# Tethered underwater camera drone

**Who and why**
- Fish farmers, hull and pier inspectors and rescue teams need to see under water without sending a diver. Two people travel with it and launch it by hand.

**What it must do**
- Dive to 100 m (10 bar) in fresh and salt water up to 30 °C; IP68; proof pressure 15 bar.
- Push and turn in all six directions, and hold any attitude.
- Reach 1.3 m/s ahead.
- Run 1.5 h at a mean draw of 104 W.
- Send 4K video up the tether and record it on a microSD card, with at least 5,000 lm of light.
- Float 0 to 100 g light in both kinds of water.

**Limits**
- At most 430 x 370 x 160 mm and 5.2 kg in air.
- Battery at most 160 Wh, the usual airline limit for accompanied equipment.

**Handling**
- Hauled by its tether at 500 N.
- Carried in one hand, with a snatch of three times its weight.

**Must fit**
- Tether: 4.6 mm cord, breaking at 1,000 N, with a lifting loop of the same cord. Its five-pole plug takes an M12 x 1 bulkhead socket.
- Tools: up to 0.5 kg in air, neutral in water, hung under the belly on two M3 screws 33 mm apart, with the same snatch factor. They draw 3 A at 9 to 12.6 V.

**Service**
- Changing the card, charging and replacing a drive unit must not open the main electronics space.

**Volume and making**
- 1,500 a year.
- We have the usual shop for marine instruments: machining, sheet work, moulding, printing, casting, finishing and board assembly, plus suppliers of seals, connectors, motors, optics and cells.

# The design

# From the brief to the vehicle

## What 100 m and 1.5 h ask for

- Pressure: 10 bar is 1 N/mm², or 5.7 kN on an 85 mm end cap.
- Energy: 104 W x 1.5 h = 156 Wh, just under the 160 Wh limit. The battery has almost no freedom.
- Snatch: 3 x 4.6 kg x 9.81 = 135 N on the grip. I design for 150 N.
- Motion: a fixed thruster pushes along one line, so six directions need at least six.

| Choice | Options | Decision |
|---|---|---|
| Dry space | Sealed outer skin, or a tube in a flooded skin | Tube. At 115 mm radius, a 2.5 mm plastic skin sees 1 x 115 / 2.5 = 46 MPa before any bending |
| Cells | Six, nine or twelve 21700 | Nine: 9 x 3.6 V x 4.9 Ah = 158.8 Wh. Six give 106 Wh, twelve 212 Wh |
| Thrusters | Five, six or eight | Six. Five lose a direction; eight add mass and current |
| Lift | Wider tube, or foam | Foam. The tube would have to grow to about 138 mm, in a body 111 mm high inside |
| Motors | Dry with shaft seals, or flooded | Flooded. Sea pressure pushes a 4 mm shaft in with 12.6 N, almost the thrust itself, and each seal is a leak path |

## A tube drawn round nine cells

One cell sits in the middle and eight on a 29 mm radius, 22.2 mm apart for 21.2 mm cells. Their holders are 84 mm across and pass the 85 mm seal seats of a 90 mm tube.

The middle wall is 2 mm. Hoop stress is 1 x 45 / 2 = 22.5 MPa. Elastic buckling, 2.42E(t/D)^2.5 / [0.917(L/D - 0.45√(t/D))] with D = 88 and L = 146 mm, comes at about 89 bar. Each closure has two O-rings. The front one carries the camera and the card well; the rear one carries ten sockets, the depth sensor and the relief valve.

## Six thrusts that stay independent

The middle pair points aft for surge and yaw. The other four are canted 30°, the front pair inboard and the rear pair outboard.

That opposition matters. For pure roll the side forces must cancel. With opposite leans the roll moments then add: 2 x 0.866 x (125 + 87.5) + 28.5 = 397 N mm per newton of thrust. With all four leaning inboard, only 2 x 0.866 x (125 - 87.5) + 28.5 = 93 N mm remain. The middle pair cancels the leftover yaw.

All six units are alike except for the propeller's hand:

- **Need:** about 15 N at rest, an estimate. Ideal ducted power is T^1.5 / √(4ρA) = 19 W for 23 cm² of swept area.
- **Motor:** 0.12 N m at 3,200 rpm is 40 W at the shaft, so the propeller must be about 48% efficient. There is no reducer. At 0.027 N m/A the motor draws 4.4 A.
- **Bearings:** two flanged acetal bushes on a 3.97 mm stainless shaft. Going ahead, 15 N on 37 mm² of flange is 0.4 MPa.
- **Structure:** struts hold the motor in the duct. The duct's foot has two pilots and two screws on a frame tab.

## One sheet that aims thrusters and lamps

A 3 mm aluminium frame has eight folded tabs, for six thrusters and two lamps. It bolts to both closures, so thrust reaches the hull without passing through the shells. The shells leave 1.2 mm round each duct for bending error.

## Hauling by the tail

The tether's loop lies in a groove round a conical stem, under a small wing, which is also the handle. Of 500 N, 354 N act along the stem. The groove's upper shoulder takes this in metal. It is about 5 mm thick at the front, and if only 20 mm of its arc bears, the shear is 354 / (5 x 20) = 3.5 MPa. On a plain stem the loop would ride up against the wing, whose plastic may see 46 MPa at the cord's seat, close to its limit.

A 3 mm aluminium plate inside the wing takes the grip's load through ribs, and the loop's should it jump the groove. Two M3 bolts hold it metal to metal on the stem's tenon, so the joint doesn't rely on plastic that creeps.

## Floating level

The two floats weigh 508 g at 0.24 g/cm³: 2.1 litres, or 1.6 kg of lift. Two ballast bars and six loose plates level the vehicle. Three discs behind the belly cover, 25 g each in water, change it between fresh and salt water.

## Pieces and how they are made

At 1,500 vehicles a year, moulds suit the curved plastics. Laser cutting suits the flat metal pieces without a die.

| Pieces | Material | Process and what it asks |
|---|---|---|
| Shells, nose, wing halves, belly cover, ducts | PC-ABS, painted | Moulded; draft, and openings that face the draw |
| Carriers, cones, propellers | PA6-GF30 | Moulded; partings follow struts and blades |
| Cell holders; lens mask | PC-ABS V0; ABS | Moulded |
| Floats | Rigid foam | Moulded; 1° draft, room for shrinkage |
| Tube, closures, card well, lamp parts, motor base, rotor bell, stem | 6061-T6 | Turned, milled where needed; seats concentric |
| Bezel | 6061-T6 | Milled from flat bar |
| Frame, wing plate, heat spreader | 5052-H32 | Laser cut; frame folded |
| Shaft, card cap | 316 | Turned; shaft ground |
| Trim discs, ballast plates, port ring | 316 | Laser cut |
| Ballast bars | 316 | Sawn and tapped |
| Cell links | Copper | Laser cut |
| Insulator | PET | Die cut |
| Three circuit boards | FR4 | Placed and reflowed |

Cells, stators, magnet rings, camera, video encoder, modem, sensors, glass, connectors and fasteners are bought.

## Power, heat and wet leads

The pack is three in series by three in parallel, good for 45 A. Drives, lamps, tool and logic take 35 A at their ratings. The control board holds the sum under 42 A, so that the pack doesn't trip and cut the link.

Each motor driver loses about 3 W through a spreader clamped to the sea-cooled rear closure. At an estimated 16 K/W that is about 50 K of rise.

Ten leads end in push-on wet plugs at the rear closure. Those of the lamps and of the front and middle motors run in channels beside the hull, and one keyed elbow plug suits all six motors. Flat cables join the front closure to the stack, with loops for plugging.

## Building it, and getting back in

1. Build thrusters, lamps and camera head. Stack boards and pack on the rear closure.
2. Close the tube and proof it before any outside lead is attached.
3. Fit lamps and the front and rear thrusters to the frame, then the hull.
4. Add the upper float and upper shell, then the middle thrusters and tail.
5. Add the lower float, nose, tool port and lower shell, then the card cap, trim discs and belly cover.

Service runs backwards, with the screws reached from below. A front thruster comes out only after the tail, the middle thrusters and the upper shell. The card cap turns with a coin.

## Check against the brief

- **100 m, 15 bar proof, IP68:** the tube has ample margin: 34 MPa at 15 bar against 240 MPa yield, and buckling at about 89 bar; every seal, window and connector is to be tested.
- **Six directions:** met: the three pairs' sums give surge, heave and pitch, their differences yaw, sway and roll. Holding attitude is to be tested.
- **1.3 m/s:** to be tested. I estimate 14 N of thrust against 12 N of drag at 1.5 m/s. The tether's drag comes on top and has to be worked out.
- **1.5 h at 104 W:** to be tested. New, full cells of 4.9 Ah run flat give 158.8 / 104 = 1.53 h; with 4.8 Ah it would be 155.5 / 104 = 1.495 h, just short. Cells are rated at a slower discharge and ageing soon takes the 2% in hand, so a full run at 104 W must be timed. If it falls short, 160 Wh allows no bigger pack, and the buyer must be asked which need gives way.
- **Battery:** met, 158.8 Wh against 160 Wh.
- **Video and card:** the chosen modules are made for it; the picture over the tether's full length is to be tested.
- **Light:** to be tested. The emitters are rated at 2 x 3,000 lm, before losses in reflector and glass. Their rails give 22.5 of the 24 W, so about 5,600 lm: if losses pass 11%, rails or emitters must be stronger.
- **Buoyancy:** estimated 30 g light in fresh water without discs, 80 g in the sea with three; each vehicle is set in a tank. Fresh water at 30 °C takes about 20 g of that; the foam's loss at 10 bar must be measured, and the ballast set for both.
- **Size and mass:** met, 383 x 331 x 143 mm and about 4.6 kg, within 430 x 370 x 160 mm and 5.2 kg.
- **500 N haul:** to be tested. The stem's shoulder carries the loop by itself, at 3.5 MPa. The test must also show that the cord stays in its groove when it is hauled askew, since the wing's plastic would be close to its limit.
- **One-hand carry:** to be tested at 150 N.
- **Tether and tool fit:** met, with a five-pole M12 x 1 socket, inserts 33 mm apart and 3 A at 9 to 12.6 V, except that the tool port is listed for 12 V and must be ordered for 12.6 V. The tool's snatch is 15 N; I take 17 N on the two inserts.
- **Water at 30 °C:** drivers reach about 80 °C at their rating. At peak current the estimate is 135 °C, so the control board ends each peak after 2 seconds; to be tested.
- **Salt water:** not shown. The frame and the wing plate are bare aluminium under stainless screws, so their coating and the screws' insulation have to be settled.
- **Service:** met; card, charging and thrusters leave the main hull shut.
- **1,500 a year:** the processes suit it, but machining and assembly hours have still to be added up against the shop's.

Trade-offs I accept, except the missing water sensor, which stays open:

- Buoyancy acts only 0.9 mm above the centre of mass: 4.6 x 9.81 x 0.0009 = 0.04 N m of righting moment. It turns freely, but control does most of the steadying.
- Losing one thruster loses one direction.
- Motors and lamps may run only 30 seconds in air. Hands are close to both at launch and recovery, so the pilot's lock holds the drives off and the lamps dimmed until hands are clear, and again before anyone reaches for the vehicle. One need is missed: a water sensor must do the same whenever the vehicle is out of the water, without the pilot. Its place and its lead's way into the hull have to be worked out, and water still draining from the shells must not fool it.
- The flat camera window limits the view in water to about 96°, though the lens sees 166° in air.
- The middle ducts have barely enough clearance for a tab bent 1° out.

The model below has no water sensor. The sensor and the haul test hold up its release, since a starting propeller or a falling vehicle can hurt someone; the cells' run must be timed before we promise 1.5 h.

design.py (build123d, millimetres) builds the pieces and their assembly, and ends with product, the parts list, where each made piece names the folder of its shop programs. Its other words: bodies: what moves as one, the first standing still; joins: how the copies of a body hold; joints: a tree, each at 0 in the pose drawn; lifted: off the floor for this move; cables: drawn only; order: each copy with the way it comes from, and how far; show: about six seconds of the product at work; comes_out: pulls right out; in_place: wound, tied or threaded where it sits; carries: the load of its use; yearly: how many are made in a year; spec: the ratings, loads, sizes and flows of such a product; drives: what moves each axis; tools: tool points with their payload; balances: it walks, flies, swims or balances. Part 1 of 4:

FILE: design.py
"""Tethered underwater camera drone with six ducted thrusters. x to port, y aft, z up."""

import functools
import math

from build123d import *


# ---------------------------------------------------------------- skin
SPLIT_Z = 63  # where the shell halves meet
WALL = 2.5
DRAFT = 0.75
SHADOW = 0.1  # half the shadow gap at each seam
# Control rows of the two lofts: y, half width, height above and depth below the widest line.
BODY_ROWS = [(-179, 8, 4, 4), (-178, 57, 24, 32), (-130, 128, 57, 60), (-45, 142, 70, 68), (45, 117, 68, 65), (135, 93, 53, 54), (192, 84, 12, 31), (193, 6, 3, 3)]
CHEEK_ROWS = [(-153, 36, 4, 4), (-151, 117, 24, 25), (-115, 147, 39, 35), (-50, 142, 59, 50), (10, 143, 56, 56), (45, 70, 10, 10)]
# Fullness of the upper and the lower arch of a section: rise of the flank, reach and height of the shoulder.
BODY_FULL = ((0.34, 0.53, 0.96), (0.43, 0.74, 0.83))
CHEEK_FULL = ((0.49, 0.97, 1.03), (0.35, 0.73, 1.2))
STATIONS = 16
DROOP, DROOP_FROM = 4, -60  # the widest line sinks toward the nose
SEAM_PLAN = [(0, -144), (30, -141), (60, -130), (84, -118), (100, -113.5), (125, -107), (150, -98)]
SEAM_LEAN = 0.12
RIDGE_PLAN = [(33, -136), (51, -10), (24, 128)]  # control points, the same on back and belly
RIDGE_W, RIDGE_H, RIDGE_ROOT = 8, 1.2, 0.6
RIDGE_SINK = (1.4, 0.55, 0.15, 0, 0, 0, 0, 0, 0, 0.15, 0.55, 1.4)  # the ridges fade at both ends
VENT_D, VENT_PITCH_X, VENT_PITCH_Y, VENT_Y = 2.6, 9.2, 8.4, 101
DRAIN_W, DRAIN_L, DRAIN_PITCH, DRAIN_Y, DRAINS = 3.4, 13, 7.3, 177, 7
CHIN_D, CHIN_PITCH, CHIN_Z, CHIN_HOLES = 3, 6.5, 38.5, 7
TAIL_Y, TAIL_D, TAIL_ROOT_Y, TAIL_ROOT_D, TAIL_PANEL = 195, 23, 170, 38, 3  # boss for the tether socket

# Shell screws, ST2.9, and ST2.2 in the chin's thin lugs
SHELL_SCREWS = [(116, -100), (114, -8), (89, 93), (46, 168)]
DECK_SCREWS = [(56, -84), (56, 76), (24, 145)]  # the last pair lets the shell share the tether's pull on the stem
BOSS_D, PILOT_D, PASS_D, WELL_D, WELL_WALL, WELL_FLOOR, SPIGOT_H = 6.4, 2.35, 3.2, 6.8, 1.7, 2, 1.5
CHIN_SCREW, CHIN_LUG_Z, CHIN_LUG_T = (25, -140), 29.5, 4.4
BROW_SCREW, BROW_LUG_Z, BROW_LUG_T = (38, -128), 80, 2.4
LUG_W, LUG_PAST = 7.5, 4.5
RIB_SPOTS, RIB_D = [(70, -10), (70, 70), (77, -92)], 4  # posts in the lower shell that carry the float
SILL_T = 6.5  # the upper shell's edge under the middle ducts

# Belly cover over the trim weights
BELLY_Y, BELLY_D, BELLY_Z, BELLY_CROWN, BELLY_SEAT_Z, BELLY_PITCH, BELLY_BOSS_Z = -4, 46, 4.2, 1, 12, 33, 17
COVER_T, CUP_D, CUP_FLOOR, BELLY_ROOF_T = 2.5, 6.2, 1.5, 1.5
INSERT_D, INSERT_L, INSERT_BOSS_D = 4, 4, 7.5  # heat-set inserts M3
TRIM_D, TRIM_T, TRIM_NOTCH, TRIMS = 45.5, 2.5, 9.6, 3
TRIM_Z = BELLY_Z + COVER_T
BELLY_ROOF_Z = TRIM_Z + TRIMS * TRIM_T

# ---------------------------------------------------------------- thrusters: z along the axis toward the pointed cone, x toward the foot
CANT, CLOCK = 30, 35
FRONT_AT, MIDDLE_AT, REAR_AT = (125, -51.5, 76.5), (112, 47.5, 104.5), (87.5, 141.5, 48)
DUCT_L, DUCT_D, DUCT_CREST_Z, DUCT_INLET_D, DUCT_OUTLET_D, DUCT_LIP = 40, 74.4, -4, 70.6, 69.8, 0.85
DUCT_BORE, DUCT_THROAT, DUCT_THROAT_Z = 66.1, 65.4, 10
DUCT_GAP, SCOOP_D, RAMP_L, RAMP_D, DUCT_WAY = 1.2, 65.6, 13, 47, (44.8, 38.9)  # the gap takes a degree of error in a tab's bend
FOOT_X, FOOT_PITCH, FOOT_BOSS_D, FOOT_W, FOOT_RIB, FOOT_HOLE = 45, 12, 7, 20, 3, 9
FOOT_PIN_D, FOOT_PIN_L, FOOT_PIN_Y, FOOT_PIN_HOLE, FOOT_PIN_BOSS_D = 3, 2.5, 7, 3.3, 4  # two pilots set the foot on its tab
GUSSET_X, GUSSET_L = 32, 37  # the foot's cheeks spread to this length on the ring
SMALL_PILOT, SMALL_PASS, SMALL_WELL, SMALL_BOSS = 1.8, 2.4, 4.6, 5  # for ST2.2 screws
STRUT_ANGLES, STAY_ANGLES = (120, 240), (60, 180, 300)
STRUT_Z, STRUT_T, STRUT_EDGE, STRUT_ROOT_Z, STRUT_TIP_Z, STRUT_BOSS_X, RIM_SEAT_X, RIM_HOLE = -15.5, 2.6, 1.2, -26, -18.5, 26, 34.3, 6.8
PYLON_W, PYLON_KEEL_Z, PYLON_X, PYLON_SLOT, LEAD_Z = 7, -19.5, 37, 4, -14.7
EAR_X, EAR_Y, EAR_D, EAR_HOLE, EAR_BOSS = 39.4, 8, 5, 7.5, 4.4  # the pylon is screwed by an ear to a boss in one cheek of the duct's foot
STAY_R, STAY_Z, STAY_T, STAY_EYE_T, STAY_ROOT_H = 30, 15.5, 1.6, 1.8, 5.5
POD_D, POD_FROM, POD_TO, POD_BORE, POD_FLOOR, POD_HOLE, POD_SEAM = 32, -33, -12.5, 28, 2.5, 11, 0.4
ROUND_TIP_Z, ROUND_WALL, ROUND_SPIGOT, ROUND_SCREW_R, ROUND_SEAT_Z, ROUND_FLOOR = -53.7, 2, 2.5, 8.5, -40, 1.8
POINT_D, POINT_FROM, POINT_TIP_Z, POINT_WALL = 31, 11, 45, 1.7
PROP_D, PROP_PITCH, BLADES, BLADE_W, BLADE_Z, BLADE_ROOT_T, BLADE_TIP_T, BLADE_CORNER = 63, 70, 3, 16, -1, 2.8, 1.4, 3
HUB_D, HUB_END_D, HUB_FROM, HUB_CAP, HUB_SCREW_R, HUB_SWEEP = 31.5, 31, -11.8, 2, 8, 40
# Flooded outrunner on polymer bushes
BASE_Z, BASE_D, BASE_T, BASE_STEP_D, BASE_TUBE_D, BASE_TOP, BASE_SCREW_R = -21, 27.8, 4, 13, 9.96, 3, 10
FLUSH_D, FLUSH_R, FLUSH_ANGLES = 3, 9, (0, 240)
STATOR_D, STATOR_BORE, STATOR_Z, STATOR_L, STATOR_SLOTS = 22, 10, -16, 18, 9
RING_D, RING_BORE, MAGNET_BORE, MAGNETS = 27.8, 25.8, 22.8, 12
BELL_Z, BELL_HUB_D, BELL_SPIGOT_Z, BELL_FLANGE_Z, BELL_TOP, BELL_BORE, GLUE_GAP = 3.8, 8, 4.5, 6.5, 8, 4, 0.06
SHAFT_D, SHAFT_END_Z, SHAFT_TOP_Z = 3.97, -25, 12.2  # a clip at each end carries the thrust
BUSH_BORE, BUSH_D, BUSH_L, BUSH_FLANGE_D, BUSH_T = 4.04, 5.5, 4, 9.5, 0.75  # ISO 3547; sold oversize for an H7 hole, and drawn as pressed in, with its bore at 4 E10
WASHER_D, WASHER_BORE, WASHER_T, END_PLAY = 9, 4.3, 0.8, 0.3  # ISO 7089 M4
CLIP_D, CLIP_GROOVE_D, CLIP_T, CLIP_GROOVE_W = 7, 3.2, 0.6, 0.65  # DIN 6799
CLIP_ZS = (BASE_Z - BUSH_T - END_PLAY - WASHER_T - CLIP_T, BELL_TOP + HUB_CAP)

# ---------------------------------------------------------------- pressure hull: a closure's z points outward from the tube's end
HULL_Z, TUBE_FRONT, TUBE_L, TUBE_D, TUBE_BORE, SEAT_D, SEAT_L = 61, -97, 184, 90, 86, 85, 20
MOUTH_D, MOUTH_L, MOUTH_RAMP = 86.4, 6, 2.2  # wider than the O-rings, so that they pass the screw holes untouched
FLANGE_T, SPIGOT_PLAY, SPIGOT_L, RECESS_D, RECESS_Z, RECESS_STEP_D, RECESS_STEP_Z = 10, 0.1, 19, 66, 2, 77, -9
SPIGOT_D, COLLAR_D = SEAT_D - SPIGOT_PLAY, MOUTH_D - SPIGOT_PLAY
GROOVE_D, GROOVE_W, GROOVE_ZS, HULL_CORD = 81, 3.15, (-10, -15.2), 2.5
HULL_SCREW_Z, HULL_SCREW_ANGLES = -3.5, (45, 135, 225, 315)
BAY_W, BAY_SWEEP, BAY_Z = 12, 50, -3  # the spigots are hollowed out between the screws
BAY_R = (RECESS_STEP_D - BAY_W) / 2 - 0.2
LEDGE_X, LEDGE_H, LEDGE_R, LEDGE_SCREW_X = 29, 18, 2.7, 34
HULL_SCREW_DEEP, LEDGE_SCREW_DEEP, STUD_DEEP, VIDEO_DEEP = 5, 8.5, 5.5, 5.3  # threads
CORD, GLAND_W, GLAND_DEEP = 1.5, 2, 1.15  # small O-rings
ENTRY_D, ENTRY_PITCH, ENTRY_L, ENTRY_FLANGE_D, ENTRY_FLANGE_T, ENTRY_AF, ENTRY_H, ENTRY_BORE = 8, 1, 8, 13.5, 2, 9, 8, 3.8  # M8 x 1
FRONT_PORT, MIDDLE_PORT, REAR_PORT, LAMP_PORT = (15, 0), (22.5, 12), (22.5, -12), (7.5, 12)  # port side: x, and height over the hull's axis
LINE_PORT, TOOL_PORT, SENSOR_PORT, TEST_PORT = (0, -10), (0, -26), (0, 26), (14, -23)  # the line is the lead from the tether socket
NECK_D, NECK_BORE, NECK_BORE_Z, HEAD_Z, HEAD_T, HEAD_BLANK_D, HEAD_CUT = 60, 44, 36, 63, 8, 80, 18
NECK_RISE = 3  # the bore lies so far above the axis, toward the flat cables' notch
NOTCH_W, NOTCH_TOP, NOTCH_DEEP, NOTCH_R, EDGE_BREAK = 28, 27, 5, 3.2, 0.2  # the flat cables pass over the video module in it
VIDEO_W, VIDEO_T, VIDEO_PITCH = 45, 3.5, 38
COMPASS_W, COMPASS_H, COMPASS_T, COMPASS_UP, COMPASS_PITCH = 18, 12, 2, 14, 13  # on the neck's floor, far from the pack's currents

# Bulkhead sockets, which are drawn against the rear closure from outside and reach the driver board by flexible tails, and the push-on plugs of the wet leads
LINE_D, BULKHEAD_PLAY, BULKHEAD_FLANGE_T, BULKHEAD_NUT_T, PORT_NUT_AF, LINE_NUT_AF = 12, 0.2, 3, 3, 10, 15  # M12 x 1 for the line, M8 x 1 for the others
BULKHEAD_L = FLANGE_T - RECESS_Z + BULKHEAD_NUT_T + 0.5
BULKHEAD_BACK = 5  # from the flange's face to the end of the potting
FLAT_DEEP, FLAT_PLAY, FLAT_CORNER = 0.75, 0.15, 1.6  # a flat on the shank holds the socket against its nut, and sets the way of its plug
NOSE_L, NOSE_STEP, BARB, BARB_L, KEY_DEEP = 8, 0.6, 0.5, 2, 1.4
PLUG_OVER, PLUG_L, ELBOW_Z, ELBOW_L, ELBOW_D = 1.5, 12.5, 11, 12, 6
TAIL_WIRE_D, TAIL_COIL, TAIL_SKEW = 1.4, 9, 60  # each tail lies in a coil between its socket and the board
WIRE_HOLE, WIRE_PITCH, WIRE_RING_R, LINE_RING_R = 1.4, 3.96, 2.5, 4.2
MOTOR_TURNS = (-90, 90, 45, -45, 135, -135)  # of the rows of holes for the motors' tails, and of the drivers beside them
CHIP_OFFSET = 9.6  # from a row of holes to its driver

# Camera
CAMERA_Z = 57.5
HEAD_W, HEAD_H, HEAD_SIDE, HEAD_TOP, HEAD_CORNER = 76, 34, 12, 52, 3
POCKET_W, POCKET_H, POCKET_R, POCKET_STEP, CAVE_W, CAVE_H, CAVE_DEEP, PASSAGE_W, PASSAGE_H = 50, 21, 5.2, 6, 46, 19, 22, 20, 12
WINDOW_SEAL_OUT = 2.2  # from the pocket's wall to the middle of the groove
GLASS_W, GLASS_H, GLASS_R, GLASS_T, GLASS_PLAY = 59, 30, 7.5, 4, 0.15
BEZEL_T, APERTURE_W, APERTURE_H, APERTURE_R, BEZEL_SCREW, BEZEL_EDGE = 5.5, 53, 23, 2, (34, 3.8), 1
MASK_FLOOR_W, MASK_FLOOR_H, MASK_DEEP, MASK_T, MASK_COLLAR_D, MASK_PLAY = 42, 17, 3.5, 1.5, 20.4, 0.15
LENS_D, LENS_GLASS_D, LENS_GAP, CAMERA_PLATE_T, CAMERA_SCREW_X, CAMERA_DEEP = 18, 15, 0.5, 2, 18.5, 3.7
LENS_RINGS, LENS_RING_STEP = 3, 0.5  # the barrel's mouth steps down to the glass
RECESS_Y, RECESS_IN, RECESS_OUT_Y, RECESS_OUT = -165.8, (55, 24, 2), -180, (76, 32, 6)  # width, height, corner

# Card well under the chin: z points down from the flat on the neck
CARD_Y, CARD_FLAT, CARD_CAP_Z = -121.5, 26, 6
WELL_THREAD_D, WELL_THREAD_L, WELL_FLANGE_D, WELL_FLANGE_T = 20, 7.5, 28, 3  # M20 x 1
WELL_KEY = 12.1  # a 12 mm hexagon key goes in through the bore, and tightens the well to 12 N m before the card socket is glued in
WELL_COLLAR_D, WELL_COLLAR_L = 20.5, 1.1  # it backs the O-ring, which the sea pushes inward
WELL_LAND_D, WELL_LAND_Z, WELL_GROOVE_D, WELL_GROOVE_ZS, WELL_L, WELL_BORE = 23.9, 12, 21.5, (5.5, 9), 22, 16
CAP_D, CAP_RIM_D, CAP_RIM_T, CAP_BORE, CAP_THREAD_D, CAP_FLOOR = 27, 30, 2.5, 24, 22, 4  # M22 x 1
COIN_L, COIN_W, COIN_DEEP = 20, 2.5, 2  # slot in the cap's face
FINE_PITCH, RELIEF_W, RELIEF_DEEP, CARD_SOCKET_L = 1, 2, 0.7, 16

# Lamps: z along the beam from the ring's face
LAMP_AT, LAMP_TOE = (94.8, -115.6, 66), 14
BOWL_AT, BOWL_R, BOWL_HOLE_AT, BOWL_HOLE_D = (101, -141.5, 67.5), 27, (95.6, 66.3), 30
LAMP_RING_D, LAMP_RING_L, LAMP_LIP, LAMP_MOUTH_D, LAMP_GLASS_D, LAMP_GLASS_T = 33, 11, 1.2, 24, 28, 3
SPANNER_D, SPANNER_R, SPANNER_ANGLES = 3, 12.2, (0, 90, 180, 270)  # notches in the ring's lip
LAMP_THREAD_D, LAMP_THREAD_L, LAMP_D, LAMP_L, LAMP_CAVE_D, LAMP_CAVE_DEEP = 30, 6, 28, 17, 22, 6.5  # M30 x 1
LAMP_ENTRY_DROP, LAMP_SCREW, LAMP_SCREW_DEEP = 6.5, (10, 1), 5.8
REFLECTOR_D, REFLECTOR_MOUTH_D, REFLECTOR_THROAT_D = 21.9, 20.8, 8
REFLECTOR_FOOT_D, REFLECTOR_FOOT_H = 14, 1.3  # leaves room for the emitter's solder joints
EMITTER_D, EMITTER_T, EMITTER_FACE_D, PAD_T = 20, 1.6, 6.5, 0.7  # the pad is squeezed from 1
LAMP_SEAT = LAMP_LIP + LAMP_GLASS_T

# Stack in the hull, from the rear closure forward
BOARD_D, BOARD_T, BOARD_HOLE, STACK_R, STACK_ANGLES = 82, 1.6, 3.2, 36, (45, 135, 225, 315)
STANDOFFS, STANDOFF_AF, STUD_L, LONG_STUD_L = (25, 15, 12), 5.5, 6, 8
PACK_STUD_L, PACK_TUBE_D, PACK_TUBE_L, PACK_SEAT_D = 95, 5, 70, 7.4  # the pack slides onto four studs M3
INSULATOR_T, INSULATOR_NOTCH, BREATHER, BREATHER_D = 0.5, 3.4, (10.5, -8.5), 4  # gas passes the driver board to the relief valve
# Each driver's heat goes through vias and a gap pad into a spreader, which is clamped with paste onto the rear closure: 16 K a watt to the sea, 50 K at 4.4 A and 105 K at 6.6 A.
SPREADER_T, SPREADER_BORE, SPREADER_SLOT, SPREADER_HOLE, HEADER_SLOT, GAP_PAD_D = 1.5, 37, 5.5, 9.5, (17, 7.5), 12
WAY_R, WAY_D, PASS_HOLE_D = 36, 6.5, 5.5  # harness ways between the cells
CELL_D, CELL_L, CELL_RING_R, CELL_RING = 21.2, 70.2, 29, 8  # 21700
CELL_PAD_D, CELL_PAD_T = 12, 1  # foam, squeezed from 1.5; it takes up the cells' scatter in length
BUS_T, BUS_W, BUS_TAB_W, REAR_TAB_R, REAR_TAB_ANGLES = 0.3, 9, 5, 16.5, (90, 225)  # the rear plates' tabs lie between the cells
HOLDER_D, HOLDER_T, HOLDER_RIM_T, HOLDER_RIM_H, HOLDER_PAD_D, HOLDER_BOSS_H = 84, 2, 2.2, 6, 6.6, 4
SPACER_D, SPACER_WALL, SPACER_R, SPACER_ANGLES = 9.5, 1.5, 15.7, (45, 135, 270)  # hollow posts between the middle cell and the ring, which keep knocks off the welds
MODEM_W, MODEM_H, MODEM_PITCH = 44, 26, 38
DRIVE_PLUG, DRIVE_PITCH, DRIVE_HOLE = (1.5, 0), 7.2, 4.5  # XT60, soldered into both boards: the pair is 24 long
PACK_PLUGS, PACK_PITCH, PACK_SOCKET = [(22 + 6.3 * k, -8) for k in range(3)], 5, (5.2, 10.2, 4.5)  # XT30, board to board
LINE_HEADER, LAMP_HEADER = (0, -19.5), (0, 8.5)  # stacking headers from the driver board to the power board
VIDEO_PLUG, VIDEO_SOCKET, HEAD_SOCKET, COMPASS_PLUG, MODEM_PLUG, SOCKET_H = (0, -12), (0, 5), (6, 14), (0, 15), (0, 8), 4

# ---------------------------------------------------------------- frame
FRAME_T, FRAME_BEND_R, TAB_W, LAMP_TAB_W, TAB_PAST = 3, 4, 22, 30, 5.2
DECK_Z = HULL_Z + LEDGE_H
DECK_TOP = DECK_Z + FRAME_T
DECK_IN_X, DECK_FRONT_Y, DECK_BAR_Y, DECK_END, DECK_WAIST, DECK_PLAY, DECK_CORNER, DECK_BAR_R = 42.5, -111, 108, (28, 160), (44, 136), 0.3, 2, 6

# ---------------------------------------------------------------- tail
STEM_AT, STEM_LEAN, STEM_D, STEM_TOP_D, STEM_CONE_L, STEM_TOP_Z = (0, 150, 92.5), 30, 33, 20.5, 33, 115
STEM_SCREW, WING_BOLT_X = (9, 147), 5.5
WING_AT, WING_SPAN, WING_CHORD, WING_T, WING_FULL, WING_WALL = (0, 163.5, 121.5), 112, 28, 12.4, 2.3, 1.8
WING_PAD_D, WING_SCREW_X, WING_SEAT, WING_PIN_X = 20, 34, 2.7, 20
# A plate in the wing takes the grip's load, and the tether loop's should it jump its groove. It is bolted metal to metal onto the stem's tenon
TENON_L, TENON_W, TENON_TOP_Z, TENON_PLAY = 19, 8, 119.5, 0.1
WING_PLATE_L, WING_PLATE_W, WING_PLATE_T, WING_PLATE_R, WING_RIB_PITCH, WING_RIBS = 33, 21, 3, 3, 7.5, 5
WING_SPIGOT, WING_RIB = 1.2, 1.2  # spigots and ribs make the halves bend as one
WING_ARCH = (0.42, 0.72, 0.93)  # fullness of the section
LOOP_D, LOOP_CORD, LOOP_ALONG = 28, 4.6, 11
LOOP_PLAY, LOOP_LIP = 0.05, 1  # the loop lies in a groove round the stem, whose upper shoulder takes its pull; the lips are rounded for the cord
SOCKET_D, SOCKET_L, SOCKET_FLANGE_D, SOCKET_FLANGE_T, SOCKET_TAIL, SOCKET_NUT_AF, SOCKET_NUT_T = 12, 15, 18, 2.5, 14, 17, 4  # M12 x 1
SOCKET_FLAT = 5.2  # from the axis; it keeps the socket from turning
PORT_Y, PORT_Z, PORT_FLANGE_D, PORT_FLANGE_T, PORT_D, PORT_IN, PORT_CAP_D, PORT_CAP_L = 146, 32, 32, 4, 14, 13, 17, 16
PORT_SCREW_R, PORT_HOLE_D, PORT_RING_T, PORT_FLUTES, PORT_FLUTE_D = 12.5, 17.6, 1.5, 12, 2

# Floats of rigid foam, which with hull and shells displace the vehicle's weight, and the ballast that keeps it upright and level
FLOAT_GAP, FLOAT_FRONT_Y, FLOAT_REAR_Y = 0.5, -161, 176
FLOAT_DRAFT, FLOAT_LEVEL, FLOAT_LAP = 1, 50, 2  # the lower float's pockets have their sizes at this height, and run so far into each other
CRADLE_D, FLOAT_END_PLAY = TUBE_D + 2 * FLOAT_GAP, 1.6  # room for half a percent of scatter in the foam's shrinkage
# The upper float's outline keeps clear of the shell's bosses, and leaves the foam 3 mm thick at its edge.
FLOAT_PLAN = [(44, -138), (59, -126), (73, -120), (73, -105), (94, -104), (94, -92), (104, -92), (104, -5), (93, 7), (91, 14), (79, 27), (79, 78), (71, 101), (59, 123), (46, 139), (27, 155)]
FLOAT_CROWN_X, FLOAT_CROWN_YS, FLOAT_VENT_X, FLOAT_VENT_Z = 22, (-90, 78), 7, 98  # the upper float is open where it would be thin over the hull's ends, and under the vents
FLOAT_NECK_X, FLOAT_THIN_X, FLOAT_KEEL_X, FLOAT_BAY, FLOAT_BAY_Z = 31.5, 29, 32, (22, 116), 40
BALLAST_W, BALLAST_T, BALLAST_L, BALLAST_AT, BALLAST_TILT, BALLAST_RISE = 25, 4, 74, (48.5, -68, 29), 16, 7
# Two stacks of loose plates are screwed under each bar. Their number is set in the float test, and may be changed at any service.
PLATE_L, PLATE_T, PLATE_PITCH, PLATE_COUNTS, PLATES_MOST = 35, 2.5, 37, (2, 1), 2  # counts: forward and aft
BALLAST_TIP_D, BALLAST_TIP_L = 7, 6  # room in the foam for the screws' tips
CHANNEL_X, CHANNEL_ZS, LAMP_TURN_Y = 46.5, (69, 73, 77), 126  # leads of the front motor, middle motor and lamp
LEAD_D, LINE_LEAD_D, BALANCE_LEAD_D, FLAT_LEAD_T = 3.5, 6, 1.5, 1

THREADS = {2: 0.4, 2.5: 0.45, 3: 0.5, 4: 0.7}
SIDES = (1, -1)
UP = (Align.CENTER, Align.CENTER, Align.MIN)
DOWN = (Align.CENTER, Align.CENTER, Align.MAX)
FAR = 250


def sin(angle):
    return math.sin(math.radians(angle))


def cos(angle):
    return math.cos(math.radians(angle))


def tan(angle):
    return math.tan(math.radians(angle))


def polar(radius, angles):
    return [(radius * cos(a), radius * sin(a)) for a in angles]


def both(spots):
    """Each spot to port, then to starboard."""
    return [(side * spot[0], *spot[1:]) for spot in spots for side in SIDES]


def quarters(x, y):
    return both([(x, y), (x, -y)])


def sided(side, origin, x_dir, z_dir):
    return Plane(*[(side * v[0], v[1], v[2]) for v in (origin, x_dir, z_dir)])


# ---------------------------------------------------------------- places
# In order: front port, front starboard, middle port, middle starboard, rear port, rear starboard.
THRUSTERS = [sided(side, *place) for place in (
    (FRONT_AT, (-cos(CANT), 0, -sin(CANT)), (-sin(CANT), 0, cos(CANT))),
    (MIDDLE_AT, (-sin(CLOCK), 0, -cos(CLOCK)), (0, 1, 0)),
    (REAR_AT, (-cos(CANT) * sin(CLOCK), -cos(CLOCK), sin(CANT) * sin(CLOCK)), (sin(CANT), 0, cos(CANT))),
) for side in SIDES]
HANDS = (1, -1, 1, -1, -1, 1)
BLADE_TURNS = (0, 0, 60, -110, 0, 0)
LAMPS = [Plane((side * LAMP_AT[0], *LAMP_AT[1:]), (cos(LAMP_TOE), side * sin(LAMP_TOE), 0), (side * sin(LAMP_TOE), -cos(LAMP_TOE), 0)) for side in SIDES]
TUBE_REAR = TUBE_FRONT + TUBE_L
FRONT = Plane((0, TUBE_FRONT, HULL_Z), (1, 0, 0), (0, -1, 0))
REAR = Plane((0, TUBE_REAR, HULL_Z), (-1, 0, 0), (0, 1, 0))
WINDOW = Plane((0, TUBE_FRONT - HEAD_Z, CAMERA_Z), (1, 0, 0), (0, -1, 0))
CARD = Plane((0, CARD_Y, HULL_Z - CARD_FLAT), (1, 0, 0), (0, 0, -1))
STEM = Plane(STEM_AT, (1, 0, 0), (0, sin(STEM_LEAN), cos(STEM_LEAN)))
SOCKET = Plane((0, TAIL_Y - TAIL_PANEL, SPLIT_Z), (-1, 0, 0), (0, 1, 0))
PORT = Plane((0, PORT_Y, PORT_Z), (1, 0, 0), (0, 0, -1))
MOTOR_WIRES, LAMP_WIRES = [(k * WIRE_PITCH, 0) for k in (-1, 0, 1)], [(0, side * WIRE_PITCH / 2) for side in SIDES]
FOUR_WIRES, LINE_WIRES = polar(WIRE_RING_R, (45, 135, 225, 315)), polar(LINE_RING_R, range(-90, 270, 72))
# Spot, turn and pattern of the tails' holes in the driver board: six motor sockets, two lamp sockets, tool socket, depth sensor and line socket.
BULKHEADS = ([(spot, turn, MOTOR_WIRES) for spot, turn in zip(both([FRONT_PORT, MIDDLE_PORT, REAR_PORT]), MOTOR_TURNS)] + [(spot, 0, LAMP_WIRES) for spot in both([LAMP_PORT])] +
             [(TOOL_PORT, 0, FOUR_WIRES), (SENSOR_PORT, 0, FOUR_WIRES), (LINE_PORT, 0, LINE_WIRES)])
CHIP_SEATS = [Pos(spot) * Rot(0, 0, turn) * Pos(0, CHIP_OFFSET) for spot, turn, _ in BULKHEADS[:len(MOTOR_TURNS)]]
# The flat of each motor socket faces the way that its lead takes, so that one keyed elbow plug suits all six; the other flats face up.
FRONT_KEY = math.degrees(math.atan2(CHANNEL_ZS[0] - HULL_Z - FRONT_PORT[1], CHANNEL_X - FRONT_PORT[0]))
KEY_TURNS = (180 - FRONT_KEY, FRONT_KEY, 180, 0, 180, 0, 90, 90, 90, 90, 90)
PORT_HOLES = [(Pos(-x, up) * Rot(0, 0, turn), LINE_D if (x, up) == LINE_PORT else ENTRY_D) for ((x, up), _, _), turn in zip(BULKHEADS, KEY_TURNS)]  # in the rear closure: place and shank
TEST_HOLE = (-TEST_PORT[0], TEST_PORT[1])
CELL_ANGLES = [(k + 0.5) * 360 / CELL_RING for k in range(CELL_RING)]
CELL_SPOTS = polar(CELL_RING_R, CELL_ANGLES) + [(0, 0)]
CELL_GROUPS = ((0, 1, 2), (3, 4, 5), (6, 7, 8))  # three in parallel, the groups in series
CELL_WAYS = (1, -1, 1)  # 1: the plus pole points forward
# The stack's levels, measured forward from the rear closure's spigot.
DRIVER_AT = SPREADER_T + INSULATOR_T
POWER_AT = DRIVER_AT + BOARD_T + STANDOFFS[0]
GUARD_AT = POWER_AT + BOARD_T + STANDOFFS[1]
HOLDER_AT = GUARD_AT + BOARD_T + HOLDER_BOSS_H
CELLS_AT = HOLDER_AT + HOLDER_T + BUS_T
PADS_AT = CELLS_AT + CELL_L + BUS_T
PACK_END = PADS_AT + CELL_PAD_T + HOLDER_T
HOLDER_SEAT = (PACK_END - HOLDER_AT - PACK_TUBE_L) / 2
MODEM_AT = PACK_END + HOLDER_BOSS_H
CONTROL_AT = MODEM_AT + STANDOFFS[2]
PORTS_AT = -SPIGOT_L - RECESS_Z
STACK = Plane((0, TUBE_REAR - SPIGOT_L, HULL_Z), (1, 0, 0), (0, -1, 0))


# ---------------------------------------------------------------- common features
def turned(outline):
    """A solid of revolution about z from its (radius, z) outline."""
    with BuildPart() as solid:
        with BuildSketch(Plane.XZ):
            Polygon(*outline, align=None)
        revolve(axis=Axis.Z)
    return solid.part


def post(d, start, end, draft=DRAFT):
    """A moulded boss or core pin along z: d across at its free end, start, and thicker toward end."""
    return turned([(0, start), (d / 2, start), (d / 2 + abs(end - start) * tan(draft), end), (0, end)])


def rod(d, start, end):
    return post(d, start, end, 0)


def block(x, y, z):
    """A box between two values on each axis."""
    return Solid.make_box(abs(x[1] - x[0]), abs(y[1] - y[0]), abs(z[1] - z[0]), Plane((min(x), min(y), min(z))))


def mirrored(solids):
    return solids + [solid.mirror(Plane.YZ) for solid in solids]


def drill_depth(d, deep):
    return deep + 2 * THREADS[d]


def tapped(d, deep):
    """A blind tapped hole going down from z = 0, with its core hole and drill point."""
    core, end = (d - THREADS[d]) / 2, drill_depth(d, deep)
    return turned([(0, 0), (d / 2, 0), (d / 2, -deep), (core, -deep), (core, -end), (0, -end - core * tan(20))])


def countersunk(d, clear, deep):
    """The seat of an ISO 10642 screw, going down from z = 0."""
    head = 2.24 * d / 2
    return turned([(0, 1), (head, 1), (head, 0), (clear / 2, clear / 2 - head), (clear / 2, -deep), (0, -deep)])


def gland(d, deep, ring_bore=None):
    """A tapped port going down from z = 0, with the counterbore for its O-ring."""
    seat = (ring_bore or d) / 2 + GLAND_W
    return turned([(0, 0), (seat, 0), (seat, -GLAND_DEEP), (d / 2, -GLAND_DEEP), (d / 2, -deep), (0, -deep)])


def radial(radius, angle, z):
    """A place on a cylinder about z whose own z points outward."""
    return Rot(0, 0, angle) * Pos(radius, 0, z) * Rot(0, 90, 0)


FLIP = Rot(180, 0, 0)


# ---------------------------------------------------------------- skin
def blend(rows, t):
    """The row at t, 0 to 1, on the curve that these control rows span."""
    while len(rows) > 1:
        rows = [[a + (b - a) * t for a, b in zip(p, q)] for p, q in zip(rows, rows[1:])]
    return rows[0]


def row_at(rows, value):
    """The row on that curve whose first figure has this value."""
    low, high = (0, 1) if rows[0][0] < rows[-1][0] else (1, 0)
    for _ in range(30):
        t = (low + high) / 2
        low, high = (t, high) if blend(rows, t)[0] < value else (low, t)
    return blend(rows, t)


def arch(rise, reach, shoulder):
    """Control points of an arch that is 2 wide and 1 high."""
    crown = (64 - 12 * rise - 30 * shoulder) / 20
    return [(1, 0), (1, rise), (reach, shoulder), (0, crown), (-reach, shoulder), (-1, rise), (-1, 0)]


def widest(y, droop):
    return SPLIT_Z - droop * max((y - DROOP_FROM) / (BODY_ROWS[0][0] - DROOP_FROM), 0) ** 2


LOFTS = ((BODY_ROWS, BODY_FULL, DROOP), (CHEEK_ROWS, CHEEK_FULL, 0))


def skin_z(x, y, way):
    """Height of the back (way 1) or the belly (way -1) over a spot."""
    found = []
    for rows, full, droop in LOFTS:
        _, half, up, down = row_at(rows, y)
        if rows[0][0] < y < rows[-1][0] and abs(x) < half:
            found.append(widest(y, droop) + row_at(arch(*full[way < 0]), x / half)[1] * (up if way > 0 else -down))
    return max(found) if way > 0 else min(found)


def lofted(rows, full, droop, inset):
    stations = [blend(rows, k / STATIONS) for k in range(STATIONS + 1)]
    middle, reach = (rows[0][0] + rows[-1][0]) / 2, (rows[-1][0] - rows[0][0]) / 2
    shrink = [1 - inset / max(s[k] for s in stations) for k in (1, 2, 3)]
    sections = []
    for y, *sizes in stations:
        y = middle + (y - middle) * (1 - inset / reach)
        half, *heights = (size * f for size, f in zip(sizes, shrink))
        sections.append(Wire([Edge.make_bezier(*[(way * half * u, y, widest(y, droop) + way * high * v) for u, v in arch(*form)]) for way, high, form in zip(SIDES, heights, full)]))
    return Solid.make_loft(sections)


@functools.cache
def skin(inset):
    """Body and cheeks as one solid, so much smaller all round."""
    with BuildPart() as solid:
        for form in LOFTS:
            add(lofted(*form, inset))
    return solid.part


def ridge(side, way):
    sections, foot = [], RIDGE_W / 2 * (1 + RIDGE_ROOT / RIDGE_H)
    for k, sink in enumerate(RIDGE_SINK):
        x, y = blend(RIDGE_PLAN, k / (len(RIDGE_SINK) - 1))
        corners = [(x - foot, -RIDGE_ROOT), (x, RIDGE_H), (x + foot, -RIDGE_ROOT)]
        sections.append(Wire.make_polygon([(side * u, y, skin_z(u, y, way) + way * (high - sink)) for u, high in corners]))
    return Solid.make_loft(sections)


def ahead_of_seam(shift):
    """All that lies ahead of the nose seam, moved aft by shift."""
    low = -SPLIT_Z
    plan = [(x, y + shift + SEAM_LEAN * 2 * low, low) for x, y in [(-x, y) for x, y in SEAM_PLAN[:0:-1]] + SEAM_PLAN]
    with BuildPart() as solid:
        with BuildLine() as outline:
            Spline(*plan)
            Polyline(plan[-1], (plan[-1][0], -FAR, low), (plan[0][0], -FAR, low), plan[0])
        extrude(Face(outline.wire()), FAR, dir=(0, SEAM_LEAN, 1))
    return solid.part


def shell_half(way):
    return block((-FAR, FAR), (-FAR, FAR), (SPLIT_Z + way * SHADOW, SPLIT_Z + way * FAR))


@functools.cache
def shell_outside(way):
    """The skin with the ridges of one half and the tail boss."""
    with BuildPart() as solid:
        add(skin(0))
        add([ridge(side, way) for side in SIDES])
        add(SOCKET * turned([(0, TAIL_PANEL), (TAIL_D / 2, TAIL_PANEL), (TAIL_ROOT_D / 2, TAIL_ROOT_Y - TAIL_Y + TAIL_PANEL), (0, TAIL_ROOT_Y - TAIL_Y + TAIL_PANEL)]))
    return solid.part


@functools.cache
def shell_inside():
    root = TAIL_ROOT_Y - TAIL_Y + TAIL_PANEL
    with BuildPart() as solid:
        add(skin(WALL))
        add(SOCKET * turned([(0, 0), (TAIL_D / 2 - WALL + 0.8, 0), (TAIL_ROOT_D / 2 - WALL, root), (0, root)]))
    return solid.part


def duct_room():
    """The room that a duct takes in the shells."""
    end = DUCT_L / 2 + DUCT_GAP
    inlet, crest, outlet = (DUCT_INLET_D / 2 + DUCT_GAP, -end), (DUCT_D / 2 + DUCT_GAP, DUCT_CREST_Z), (DUCT_OUTLET_D / 2 + DUCT_GAP, end)
    with BuildPart() as solid:
        with BuildSketch(Plane.XZ):
            with BuildLine():
                TangentArc(crest, inlet, tangent=(0, -1))
                TangentArc(crest, outlet, tangent=(0, 1))
                Polyline(outlet, (0, end), (0, -end), inlet)
            make_face()
        revolve(axis=Axis.Z)
    return solid.part


def foot_room():
    return block((GUSSET_X, FOOT_X + 1), (-FOOT_W / 2 - DUCT_GAP - 0.2, FOOT_W / 2 + DUCT_GAP + 0.2), (-GUSSET_L / 2, GUSSET_L / 2))


def duct_way(place, way, start):
    """Room for a shell to pass a canted duct as it goes on, from this level of the duct toward the other shell."""
    with BuildPart() as room:
        for high in (-1, DUCT_L):
            with BuildSketch(Plane((place.origin.X, place.origin.Y, SPLIT_Z + way * high))):
                Ellipse(*[half - high * tan(DRAFT) for half in DUCT_WAY])
        loft(ruled=True)
        add(place * rod(2 * DUCT_D, start, -way * DUCT_L * 1.5), mode=Mode.INTERSECT)
    return room.part


def scoop(way, wall=0):
    """The water's way out of one end of a canted duct; with a wall, the back of that trough."""
    start = DUCT_L / 2 + (-1 if wall else 0)
    return rod(SCOOP_D + 2 * wall, way * start, way * DUCT_L * 1.6)


def ramp(way, wall=0):
    """The dent that leads the water into or out of a middle duct."""
    start, end = DUCT_L / 2, DUCT_L / 2 + RAMP_L
    grow = wall * math.hypot(1, (SCOOP_D - RAMP_D) / 2 / RAMP_L)
    return turned([(0, way * start), (SCOOP_D / 2 + grow, way * start), (RAMP_D / 2 + grow, way * end), (RAMP_D / 2, way * (end + 2 * wall + 0.1)), (0, way * (end + 2 * wall + 0.1))] if wall else
                  [(0, way * start), (SCOOP_D / 2, way * start), (RAMP_D / 2, way * end), (0, way * end)])


def socket_hole():
    return SOCKET * (rod(SOCKET_D + 0.3, -1, TAIL_PANEL + 1) & block((-FAR, SOCKET_FLAT + 0.15), (-FAR, FAR), (-FAR, FAR)))


def upper_bosses():
    """x, y and the height of the free end."""
    return ([(x, y, SPLIT_Z - SPIGOT_H) for x, y in both(SHELL_SCREWS)] + [(x, y, DECK_TOP) for x, y in both(DECK_SCREWS)] +
            [(x, y, BROW_LUG_Z + BROW_LUG_T) for x, y in both([BROW_SCREW])])


def pilot_hole(x, y, z):
    """It has its size where the thread bites, and draft from there."""
    end = min(skin_z(abs(x) + PILOT_D, y, 1) - WALL, z + 7 * PILOT_D)
    return Pos(x, y) * post(PILOT_D - 2 * (end - z - PILOT_D) * tan(0.6), end, z - 1, 0.6)


@functools.cache
def upper_room():
    """The inside of the upper shell, less its bosses, its sills and the walls of scoops and dents."""
    with BuildPart() as room:
        add(shell_inside())
        add([place * scoop(1, WALL) for place in THRUSTERS[:2]] + [place * ramp(way, WALL) for place in THRUSTERS[2:4] for way in SIDES], mode=Mode.SUBTRACT)
        add(mirrored([block((90, FAR), (MIDDLE_AT[1] - DUCT_L / 2, MIDDLE_AT[1] + DUCT_L / 2), (SPLIT_Z - 1, MIDDLE_AT[2])) - skin(SILL_T)]), mode=Mode.SUBTRACT)
        add([Pos(x, y) * post(BOSS_D, z, skin_z(x, y, 1) + BOSS_D) for x, y, z in upper_bosses()], mode=Mode.SUBTRACT)
        add([pilot_hole(*boss) for boss in upper_bosses()])
    return room.part


def upper_openings():
    """Openings whose walls look upward, and those whose walls look downward."""
    vents = [((column - 1.5) * VENT_PITCH_X, VENT_Y + (row - 1.5) * VENT_PITCH_Y) for column in range(4) for row in range(4 if column in (1, 2) else 3)]
    upward = ([place * scoop(1) for place in THRUSTERS[:2]] + [place * room for place in THRUSTERS[2:4] for room in (duct_room(), foot_room())] +
              [place * ramp(way) for place in THRUSTERS[2:4] for way in SIDES] + [Pos(x, y) * rod(VENT_D, skin_z(x, y, 1) - 2 * WALL, FAR / 2) for x, y in vents])
    downward = ([place * duct_room() for place in THRUSTERS[:2] + THRUSTERS[4:]] + [place * scoop(1) for place in THRUSTERS[4:]] +
                [duct_way(place, 1, DUCT_CREST_Z) for place in THRUSTERS[:2]] + [socket_hole()])
    return upward, downward


def stem_hole():
    return STEM * rod(STEM_D + 0.6, -3 * WALL, 3 * WALL)


def shell_spigots():
    return [Pos(x, y) * post(BOSS_D, z, SPLIT_Z + 1) - pilot_hole(x, y, z) for x, y, z in upper_bosses() if z < SPLIT_Z]


@functools.cache
def make_upper_shell():
    with BuildPart() as shell:
        add(shell_outside(1))
        add(shell_half(1), mode=Mode.INTERSECT)
        add(upper_room(), mode=Mode.SUBTRACT)
        add(ahead_of_seam(SHADOW), mode=Mode.SUBTRACT)
        for openings in upper_openings():
            add(openings, mode=Mode.SUBTRACT)
        add(stem_hole(), mode=Mode.SUBTRACT)
        add(shell_spigots())
    return shell.part


def screw_wells():
    """x, y and the height of the face that bears on the boss above."""
    return [(x, y, SPLIT_Z - SPIGOT_H) for x, y in both(SHELL_SCREWS)] + [(x, y, CHIN_LUG_Z) for x, y in both([CHIN_SCREW])]


PORT_SPOTS = polar(PORT_SCREW_R, (0, 90, 180, 270))
PORT_SCREWS = [(x, PORT_Y + y) for x, y in PORT_SPOTS]
BELLY_SCREWS = both([(BELLY_PITCH / 2, BELLY_Y)])


def float_seat(x, y):
    return skin_z(x, y, -1) + 3 * WALL


@functools.cache
def lower_room():
    """The inside of the lower shell, less its screw wells, seats, posts and scoop walls."""
    with BuildPart() as room:
        add(shell_inside())
        add([place * scoop(-1, WALL) for place in THRUSTERS[4:]], mode=Mode.SUBTRACT)
        add([Pos(x, y) * post(WELL_D + 2 * WELL_WALL, SPLIT_Z + 1 if z > CHIN_LUG_Z else z, 0) for x, y, z in screw_wells()], mode=Mode.SUBTRACT)
        add([Pos(x, y) * post(BOSS_D + 0.3, z, SPLIT_Z + 2) for x, y, z in screw_wells() if z > CHIN_LUG_Z])
        add([Pos(0, BELLY_Y) * post(BELLY_D + 2 * WALL, BELLY_ROOF_Z + BELLY_ROOF_T, 0), Pos(0, PORT_Y) * post(PORT_FLANGE_D + 2 * WALL + 0.6, PORT_Z + WALL, 0)], mode=Mode.SUBTRACT)
        add([Pos(x, y) * post(INSERT_BOSS_D, BELLY_BOSS_Z, BELLY_ROOF_Z) for x, y in BELLY_SCREWS], mode=Mode.SUBTRACT)
        add([Pos(x, y) * post(RIB_D, float_seat(x, y), 0) for x, y in both(RIB_SPOTS)], mode=Mode.SUBTRACT)
    return room.part


def lower_openings():
    """Openings whose walls look downward, and those whose walls look upward."""
    drains = [extrude(Pos((k - (DRAINS - 1) / 2) * DRAIN_PITCH, DRAIN_Y) * SlotOverall(DRAIN_L, DRAIN_W, rotation=90, mode=Mode.PRIVATE), SPLIT_Z - SOCKET_FLANGE_D * 0.7, mode=Mode.PRIVATE) for k in range(DRAINS)]
    wells = [Pos(x, y) * (post(WELL_D, z - WELL_FLOOR, 0) + rod(PASS_D if z > CHIN_LUG_Z else SMALL_PASS, z - 2 * WELL_FLOOR, z + 0.5)) for x, y, z in screw_wells()]
    pocket = Pos(0, BELLY_Y) * post(BELLY_D + 0.4, BELLY_ROOF_Z, 0) - [Pos(x, y) * post(INSERT_BOSS_D, BELLY_SEAT_Z, BELLY_BOSS_Z) for x, y in BELLY_SCREWS]
    belly = pocket + [Pos(x, y) * rod(INSERT_D, 1, BELLY_BOSS_Z + 0.5) for x, y in BELLY_SCREWS]
    port = Pos(0, PORT_Y) * (post(PORT_FLANGE_D + 0.6, PORT_Z, 0) + rod(PORT_HOLE_D, 1, PORT_Z + 2 * WALL)) + [Pos(x, y) * rod(PASS_D, 1, PORT_Z + 2 * WALL) for x, y in PORT_SCREWS]
    card = Pos(0, CARD_Y) * post(WELL_FLANGE_D - 0.4, CHIN_LUG_Z - 3, 0)
    downward = [place * scoop(-1) for place in THRUSTERS[4:]] + drains + wells + [belly, port, card]
    upward = ([place * duct_room() for place in THRUSTERS[:2] + THRUSTERS[4:]] + [place * scoop(-1) for place in THRUSTERS[:2]] +
              [duct_way(place, -1, -DUCT_L / 2 - DUCT_GAP) for place in THRUSTERS[4:]] + [socket_hole()])
    return downward, upward


@functools.cache
def make_lower_shell():
    openings = lower_openings()
    with BuildPart() as shell:
        add(shell_outside(-1))
        add(shell_half(-1), mode=Mode.INTERSECT)
        add(lower_room(), mode=Mode.SUBTRACT)
        add(ahead_of_seam(SHADOW), mode=Mode.SUBTRACT)
        for some in openings:
            add(some, mode=Mode.SUBTRACT)
    return shell.part

def camera_recess(wall=0):
    with BuildPart() as solid:
        for y, (wide, high, corner) in ((RECESS_Y, RECESS_IN), (RECESS_OUT_Y, RECESS_OUT)):
            with BuildSketch(Plane((0, y, CAMERA_Z), (1, 0, 0), (0, -1, 0))):
                RectangleRounded(wide + 2.4 * wall, high + 2 * wall, corner + wall)
        loft(ruled=True)
    return solid.part


def lamp_bowl(side, wall=0):
    """Half a ball, which runs on forward with draft."""
    radius = BOWL_R + wall
    rim = (radius * cos(2), -radius * sin(2))
    with BuildPart() as solid:
        with BuildSketch(Plane.XZ):
            with BuildLine():
                TangentArc((0, -radius), rim, tangent=(1, 0))
                Polyline(rim, (rim[0] + radius * tan(2), rim[1] + radius), (0, rim[1] + radius), (0, -radius))
            make_face()
        revolve(axis=Axis.Z)
    return Plane((side * BOWL_AT[0], *BOWL_AT[1:]), (side, 0, 0), (0, -1, 0)) * solid.part


def nose_lug(x, y, z, thick):
    """A tongue that runs aft from the nose's wall, with draft."""
    with BuildPart() as lug:
        with BuildSketch(Plane((x, y + LUG_PAST, z + thick / 2), (1, 0, 0), (0, -1, 0))):
            Rectangle(LUG_W, thick - 2 * LUG_PAST * tan(0.5))
        extrude(amount=y + LUG_PAST - BODY_ROWS[0][0], taper=-0.5)
    return lug.part


def nose_lugs():
    return [nose_lug(x, y, CHIN_LUG_Z, CHIN_LUG_T) for x, y in both([CHIN_SCREW])] + [nose_lug(x, y, BROW_LUG_Z, BROW_LUG_T) for x, y in both([BROW_SCREW])]


@functools.cache
def nose_room():
    with BuildPart() as room:
        add(skin(WALL))
        add([camera_recess(WALL)] + [lamp_bowl(side, WALL) for side in SIDES] + nose_lugs(), mode=Mode.SUBTRACT)
    return room.part


def nose_openings():
    forward = Plane((0, 0, 0), (1, 0, 0), (0, -1, 0))
    chin = [forward * Pos((k - (CHIN_HOLES - 1) / 2) * CHIN_PITCH, CHIN_Z) * rod(CHIN_D, -RECESS_Y - 3 * WALL, FAR) for k in range(CHIN_HOLES)]
    holes = [forward * Pos(x, z) * post(BOWL_HOLE_D, -LAMP_AT[1] - 3 * WALL, -BOWL_AT[1]) for x, z in both([BOWL_HOLE_AT])]
    return [camera_recess()] + [lamp_bowl(side) for side in SIDES] + holes + chin


def nose_tongues():
    """The parts of the lugs that reach under the shells."""
    return [lug & block((-FAR, FAR), (SEAM_PLAN[0][1] - (6 if lug.center().Z < SPLIT_Z else -2), 0), (0, FAR)) for lug in nose_lugs()]


@functools.cache
def moulded_nose():
    with BuildPart() as nose:
        add(skin(0))
        add(ahead_of_seam(-SHADOW), mode=Mode.INTERSECT)
        add(nose_room(), mode=Mode.SUBTRACT)
        add(nose_openings(), mode=Mode.SUBTRACT)
        add(nose_tongues())
    return nose.part


def make_nose():
    with BuildPart() as nose:
        add(moulded_nose())
        add([Pos(x, y) * rod(SMALL_PILOT, CHIN_LUG_Z - 1, CHIN_LUG_Z + CHIN_LUG_T + 1) for x, y in both([CHIN_SCREW])], mode=Mode.SUBTRACT)
        add([Pos(x, y) * rod(PASS_D, BROW_LUG_Z - 1, BROW_LUG_Z + BROW_LUG_T + 1) for x, y in both([BROW_SCREW])], mode=Mode.SUBTRACT)
    return nose.part


def make_belly_cover():
    """Its z = 0 is the crown of the outer face."""
    seat, radius = BELLY_SEAT_Z - BELLY_Z, BELLY_D / 2
    with BuildPart() as cover:
        with BuildSketch(Plane.XZ):
            with BuildLine():
                TangentArc((0, 0), (radius, BELLY_CROWN), tangent=(1, 0))
                Polyline((radius, BELLY_CROWN), (radius - 0.05, COVER_T), (0, COVER_T), (0, 0))
            make_face()
        revolve(axis=Axis.Z)
        with Locations(*both([(BELLY_PITCH / 2, 0)])):
            add(post(CUP_D + 2 * CUP_FLOOR, seat, COVER_T))
            add(post(CUP_D, seat - CUP_FLOOR, -1), mode=Mode.SUBTRACT)
            add(rod(PASS_D, 0, seat), mode=Mode.SUBTRACT)
    return cover.part


def make_trim_weight():
    with BuildPart() as weight:
        with BuildSketch() as plate:
            Circle(TRIM_D / 2)
            with Locations(*both([(BELLY_PITCH / 2 + TRIM_NOTCH / 2, 0)])):
                SlotCenterToCenter(TRIM_NOTCH, TRIM_NOTCH, mode=Mode.SUBTRACT)
            fillet([v for v in plate.vertices() if abs(math.hypot(v.X, v.Y) - TRIM_D / 2) < 0.01 and abs(v.Y) > 1], 1)
        extrude(amount=TRIM_T)
    return weight.part


# ---------------------------------------------------------------- tail
def stem_outline():
    below = (STEM_AT[2] - DECK_TOP) / cos(STEM_LEAN) + STEM_D / 2 * tan(STEM_LEAN) + 0.5
    return [(STEM_D / 2, -below), (STEM_D / 2, 0), (STEM_TOP_D / 2, STEM_CONE_L)]


def stem_holes():
    """Thread, depth and place of the tapped holes, in the stem's own coordinates."""
    own = STEM.location.inverse()
    return ([(4, 8.5, own * Pos(x, y, DECK_TOP) * FLIP) for x, y in both([STEM_SCREW])] +
            [(3, 6.5, own * Pos(x, WING_AT[1], TENON_TOP_Z)) for x, in both([(WING_BOLT_X,)])])


def make_tail_stem():
    outline, groove = stem_outline(), LOOP_CORD / 2 + LOOP_PLAY
    with BuildPart() as stem:
        with BuildSketch(Plane.XZ) as section:
            Polygon((0, outline[0][1]), *outline, (0, STEM_CONE_L), align=None)
            with Locations((LOOP_D / 2, LOOP_ALONG)):
                Circle(groove, mode=Mode.SUBTRACT)
            fillet([v for v in section.vertices() if abs(math.hypot(v.X - LOOP_D / 2, v.Y - LOOP_ALONG) - groove) < 0.01], LOOP_LIP)
        revolve(axis=Axis.Z)
        add(STEM.location.inverse() * block((-FAR, FAR), (0, FAR), (DECK_TOP, STEM_TOP_Z)), mode=Mode.INTERSECT)
        with BuildSketch(Plane(STEM.location.inverse() * Pos(0, WING_AT[1], STEM_TOP_Z))):
            SlotOverall(TENON_L, TENON_W)
        extrude(amount=TENON_TOP_Z - STEM_TOP_Z)
        add([place * tapped(d, deep) for d, deep, place in stem_holes()], mode=Mode.SUBTRACT)
    return stem.part


def wing_body(inset, way):
    """Half the wing above or below its middle plane; the room inside reaches a little past that plane."""
    span, chord, thick = WING_SPAN / 2 - 3 * inset, WING_CHORD / 2 - inset, WING_T / 2 - inset
    sections = []
    for k in range(-10, 11):
        along = sin(k * 8.4) / sin(84)
        full = max(1 - abs(along) ** WING_FULL, 0.02) ** (1 / WING_FULL) if abs(k) < 10 else 0.1
        base = -way * 0.2 * bool(inset)
        arc = Edge.make_bezier(*[(span * along, chord * full * u, base + way * (thick * full + abs(base)) * v) for u, v in arch(*WING_ARCH)])
        sections.append(Wire([arc, Edge.make_line(arc @ 1, arc @ 0)]))
    return Solid.make_loft(sections)


def wing_room(way):
    """The inside of a wing half, less its bosses and ribs."""
    with BuildPart() as room:
        add(wing_body(WING_WALL, way))
        with Locations(*both([(WING_SCREW_X, 0)])):
            add(post(SMALL_BOSS + (0 if way > 0 else 2.8), -way, way * WING_T), mode=Mode.SUBTRACT)
        with Locations(*both([(WING_PIN_X, 0)])):
            add(post(SMALL_BOSS - (WING_WALL if way > 0 else 0), -way, way * WING_T), mode=Mode.SUBTRACT)
        with BuildSketch(Plane.XY.offset(-way * 0.5)):
            with Locations(*both([((WING_PIN_X + WING_SCREW_X) / 2, 0)])):
                Rectangle(WING_SCREW_X - WING_PIN_X, WING_RIB)
        extrude(amount=way * WING_T / 2, taper=-DRAFT, mode=Mode.SUBTRACT)
        if way < 0:
            add([Pos(x, 0) * post(SMALL_BOSS + 0.1, -WING_SPIGOT, 1) for x, in both([(WING_SCREW_X,)])])
            with BuildSketch(Plane.XY.offset(TENON_TOP_Z - WING_AT[2])):  # the plate's bed: a collar round the tenon, and ribs
                SlotOverall(TENON_L + 2 * WING_WALL, TENON_W + 2 * WING_WALL)
            extrude(amount=-WING_T / 2, taper=-DRAFT, mode=Mode.SUBTRACT)
            with BuildSketch(Plane.XY.offset(TENON_TOP_Z - WING_AT[2])), GridLocations(WING_RIB_PITCH, 0, WING_RIBS, 1):
                Rectangle(WING_RIB, WING_CHORD)
            extrude(amount=-WING_T / 2, taper=-DRAFT, mode=Mode.SUBTRACT)
    return room.part


def wing_pad():
    return post(WING_PAD_D, STEM_TOP_Z - WING_AT[2], -1)


def wing_pins():
    """What the top reaches into the bottom with: pins, and the spigots round its screws."""
    return ([Pos(x, 0) * post(SMALL_PILOT + 0.4, -2, 0.5) for x, in both([(WING_PIN_X,)])] +
            [Pos(x, 0) * (post(SMALL_BOSS - 0.1, -WING_SPIGOT, 0.5) - rod(SMALL_PILOT, -WING_SEAT, 1)) for x, in both([(WING_SCREW_X,)])])


def wing_mortise():
    with BuildPart() as mortise:
        with BuildSketch(Plane.XY.offset(TENON_TOP_Z - WING_AT[2])):
            SlotOverall(TENON_L + 2 * TENON_PLAY, TENON_W + 2 * TENON_PLAY)
        extrude(amount=-WING_T, taper=-DRAFT)
    return mortise.part


def wing_holes(way):
    if way > 0:
        return [Pos(x, 0) * rod(SMALL_PILOT, -1, 6.8 - WING_SEAT) for x, in both([(WING_SCREW_X,)])]
    return ([Pos(x, 0) * (post(SMALL_WELL, -WING_SEAT, -WING_T) + rod(SMALL_PASS, -WING_T / 2, 1)) for x, in both([(WING_SCREW_X,)])] +
            [Pos(x, 0) * rod(SMALL_PASS, -WING_T, 1) for x, in both([(WING_PIN_X,)])] + [wing_mortise()])


@functools.cache
def make_wing_top():
    with BuildPart() as wing:
        add(wing_body(0, 1))
        add(wing_room(1), mode=Mode.SUBTRACT)
        add(wing_pins())
        add(wing_holes(1), mode=Mode.SUBTRACT)
    return wing.part


@functools.cache
def make_wing_bottom():
    """The holes for the locating pins go through, and flood the wing."""
    with BuildPart() as wing:
        add(wing_body(0, -1))
        add(wing_pad())
        add(wing_room(-1), mode=Mode.SUBTRACT)
        add(wing_holes(-1), mode=Mode.SUBTRACT)
    return wing.part


def make_wing_plate():
    with BuildPart() as plate:
        with BuildSketch():
            RectangleRounded(WING_PLATE_L, WING_PLATE_W, WING_PLATE_R)
            with GridLocations(2 * WING_BOLT_X, 0, 2, 1):
                Circle(3.4 / 2, mode=Mode.SUBTRACT)
        extrude(amount=WING_PLATE_T)
    return plate.part


def make_tether_loop():
    with BuildPart() as loop:
        Torus(LOOP_D / 2, LOOP_CORD / 2)
    return loop.part
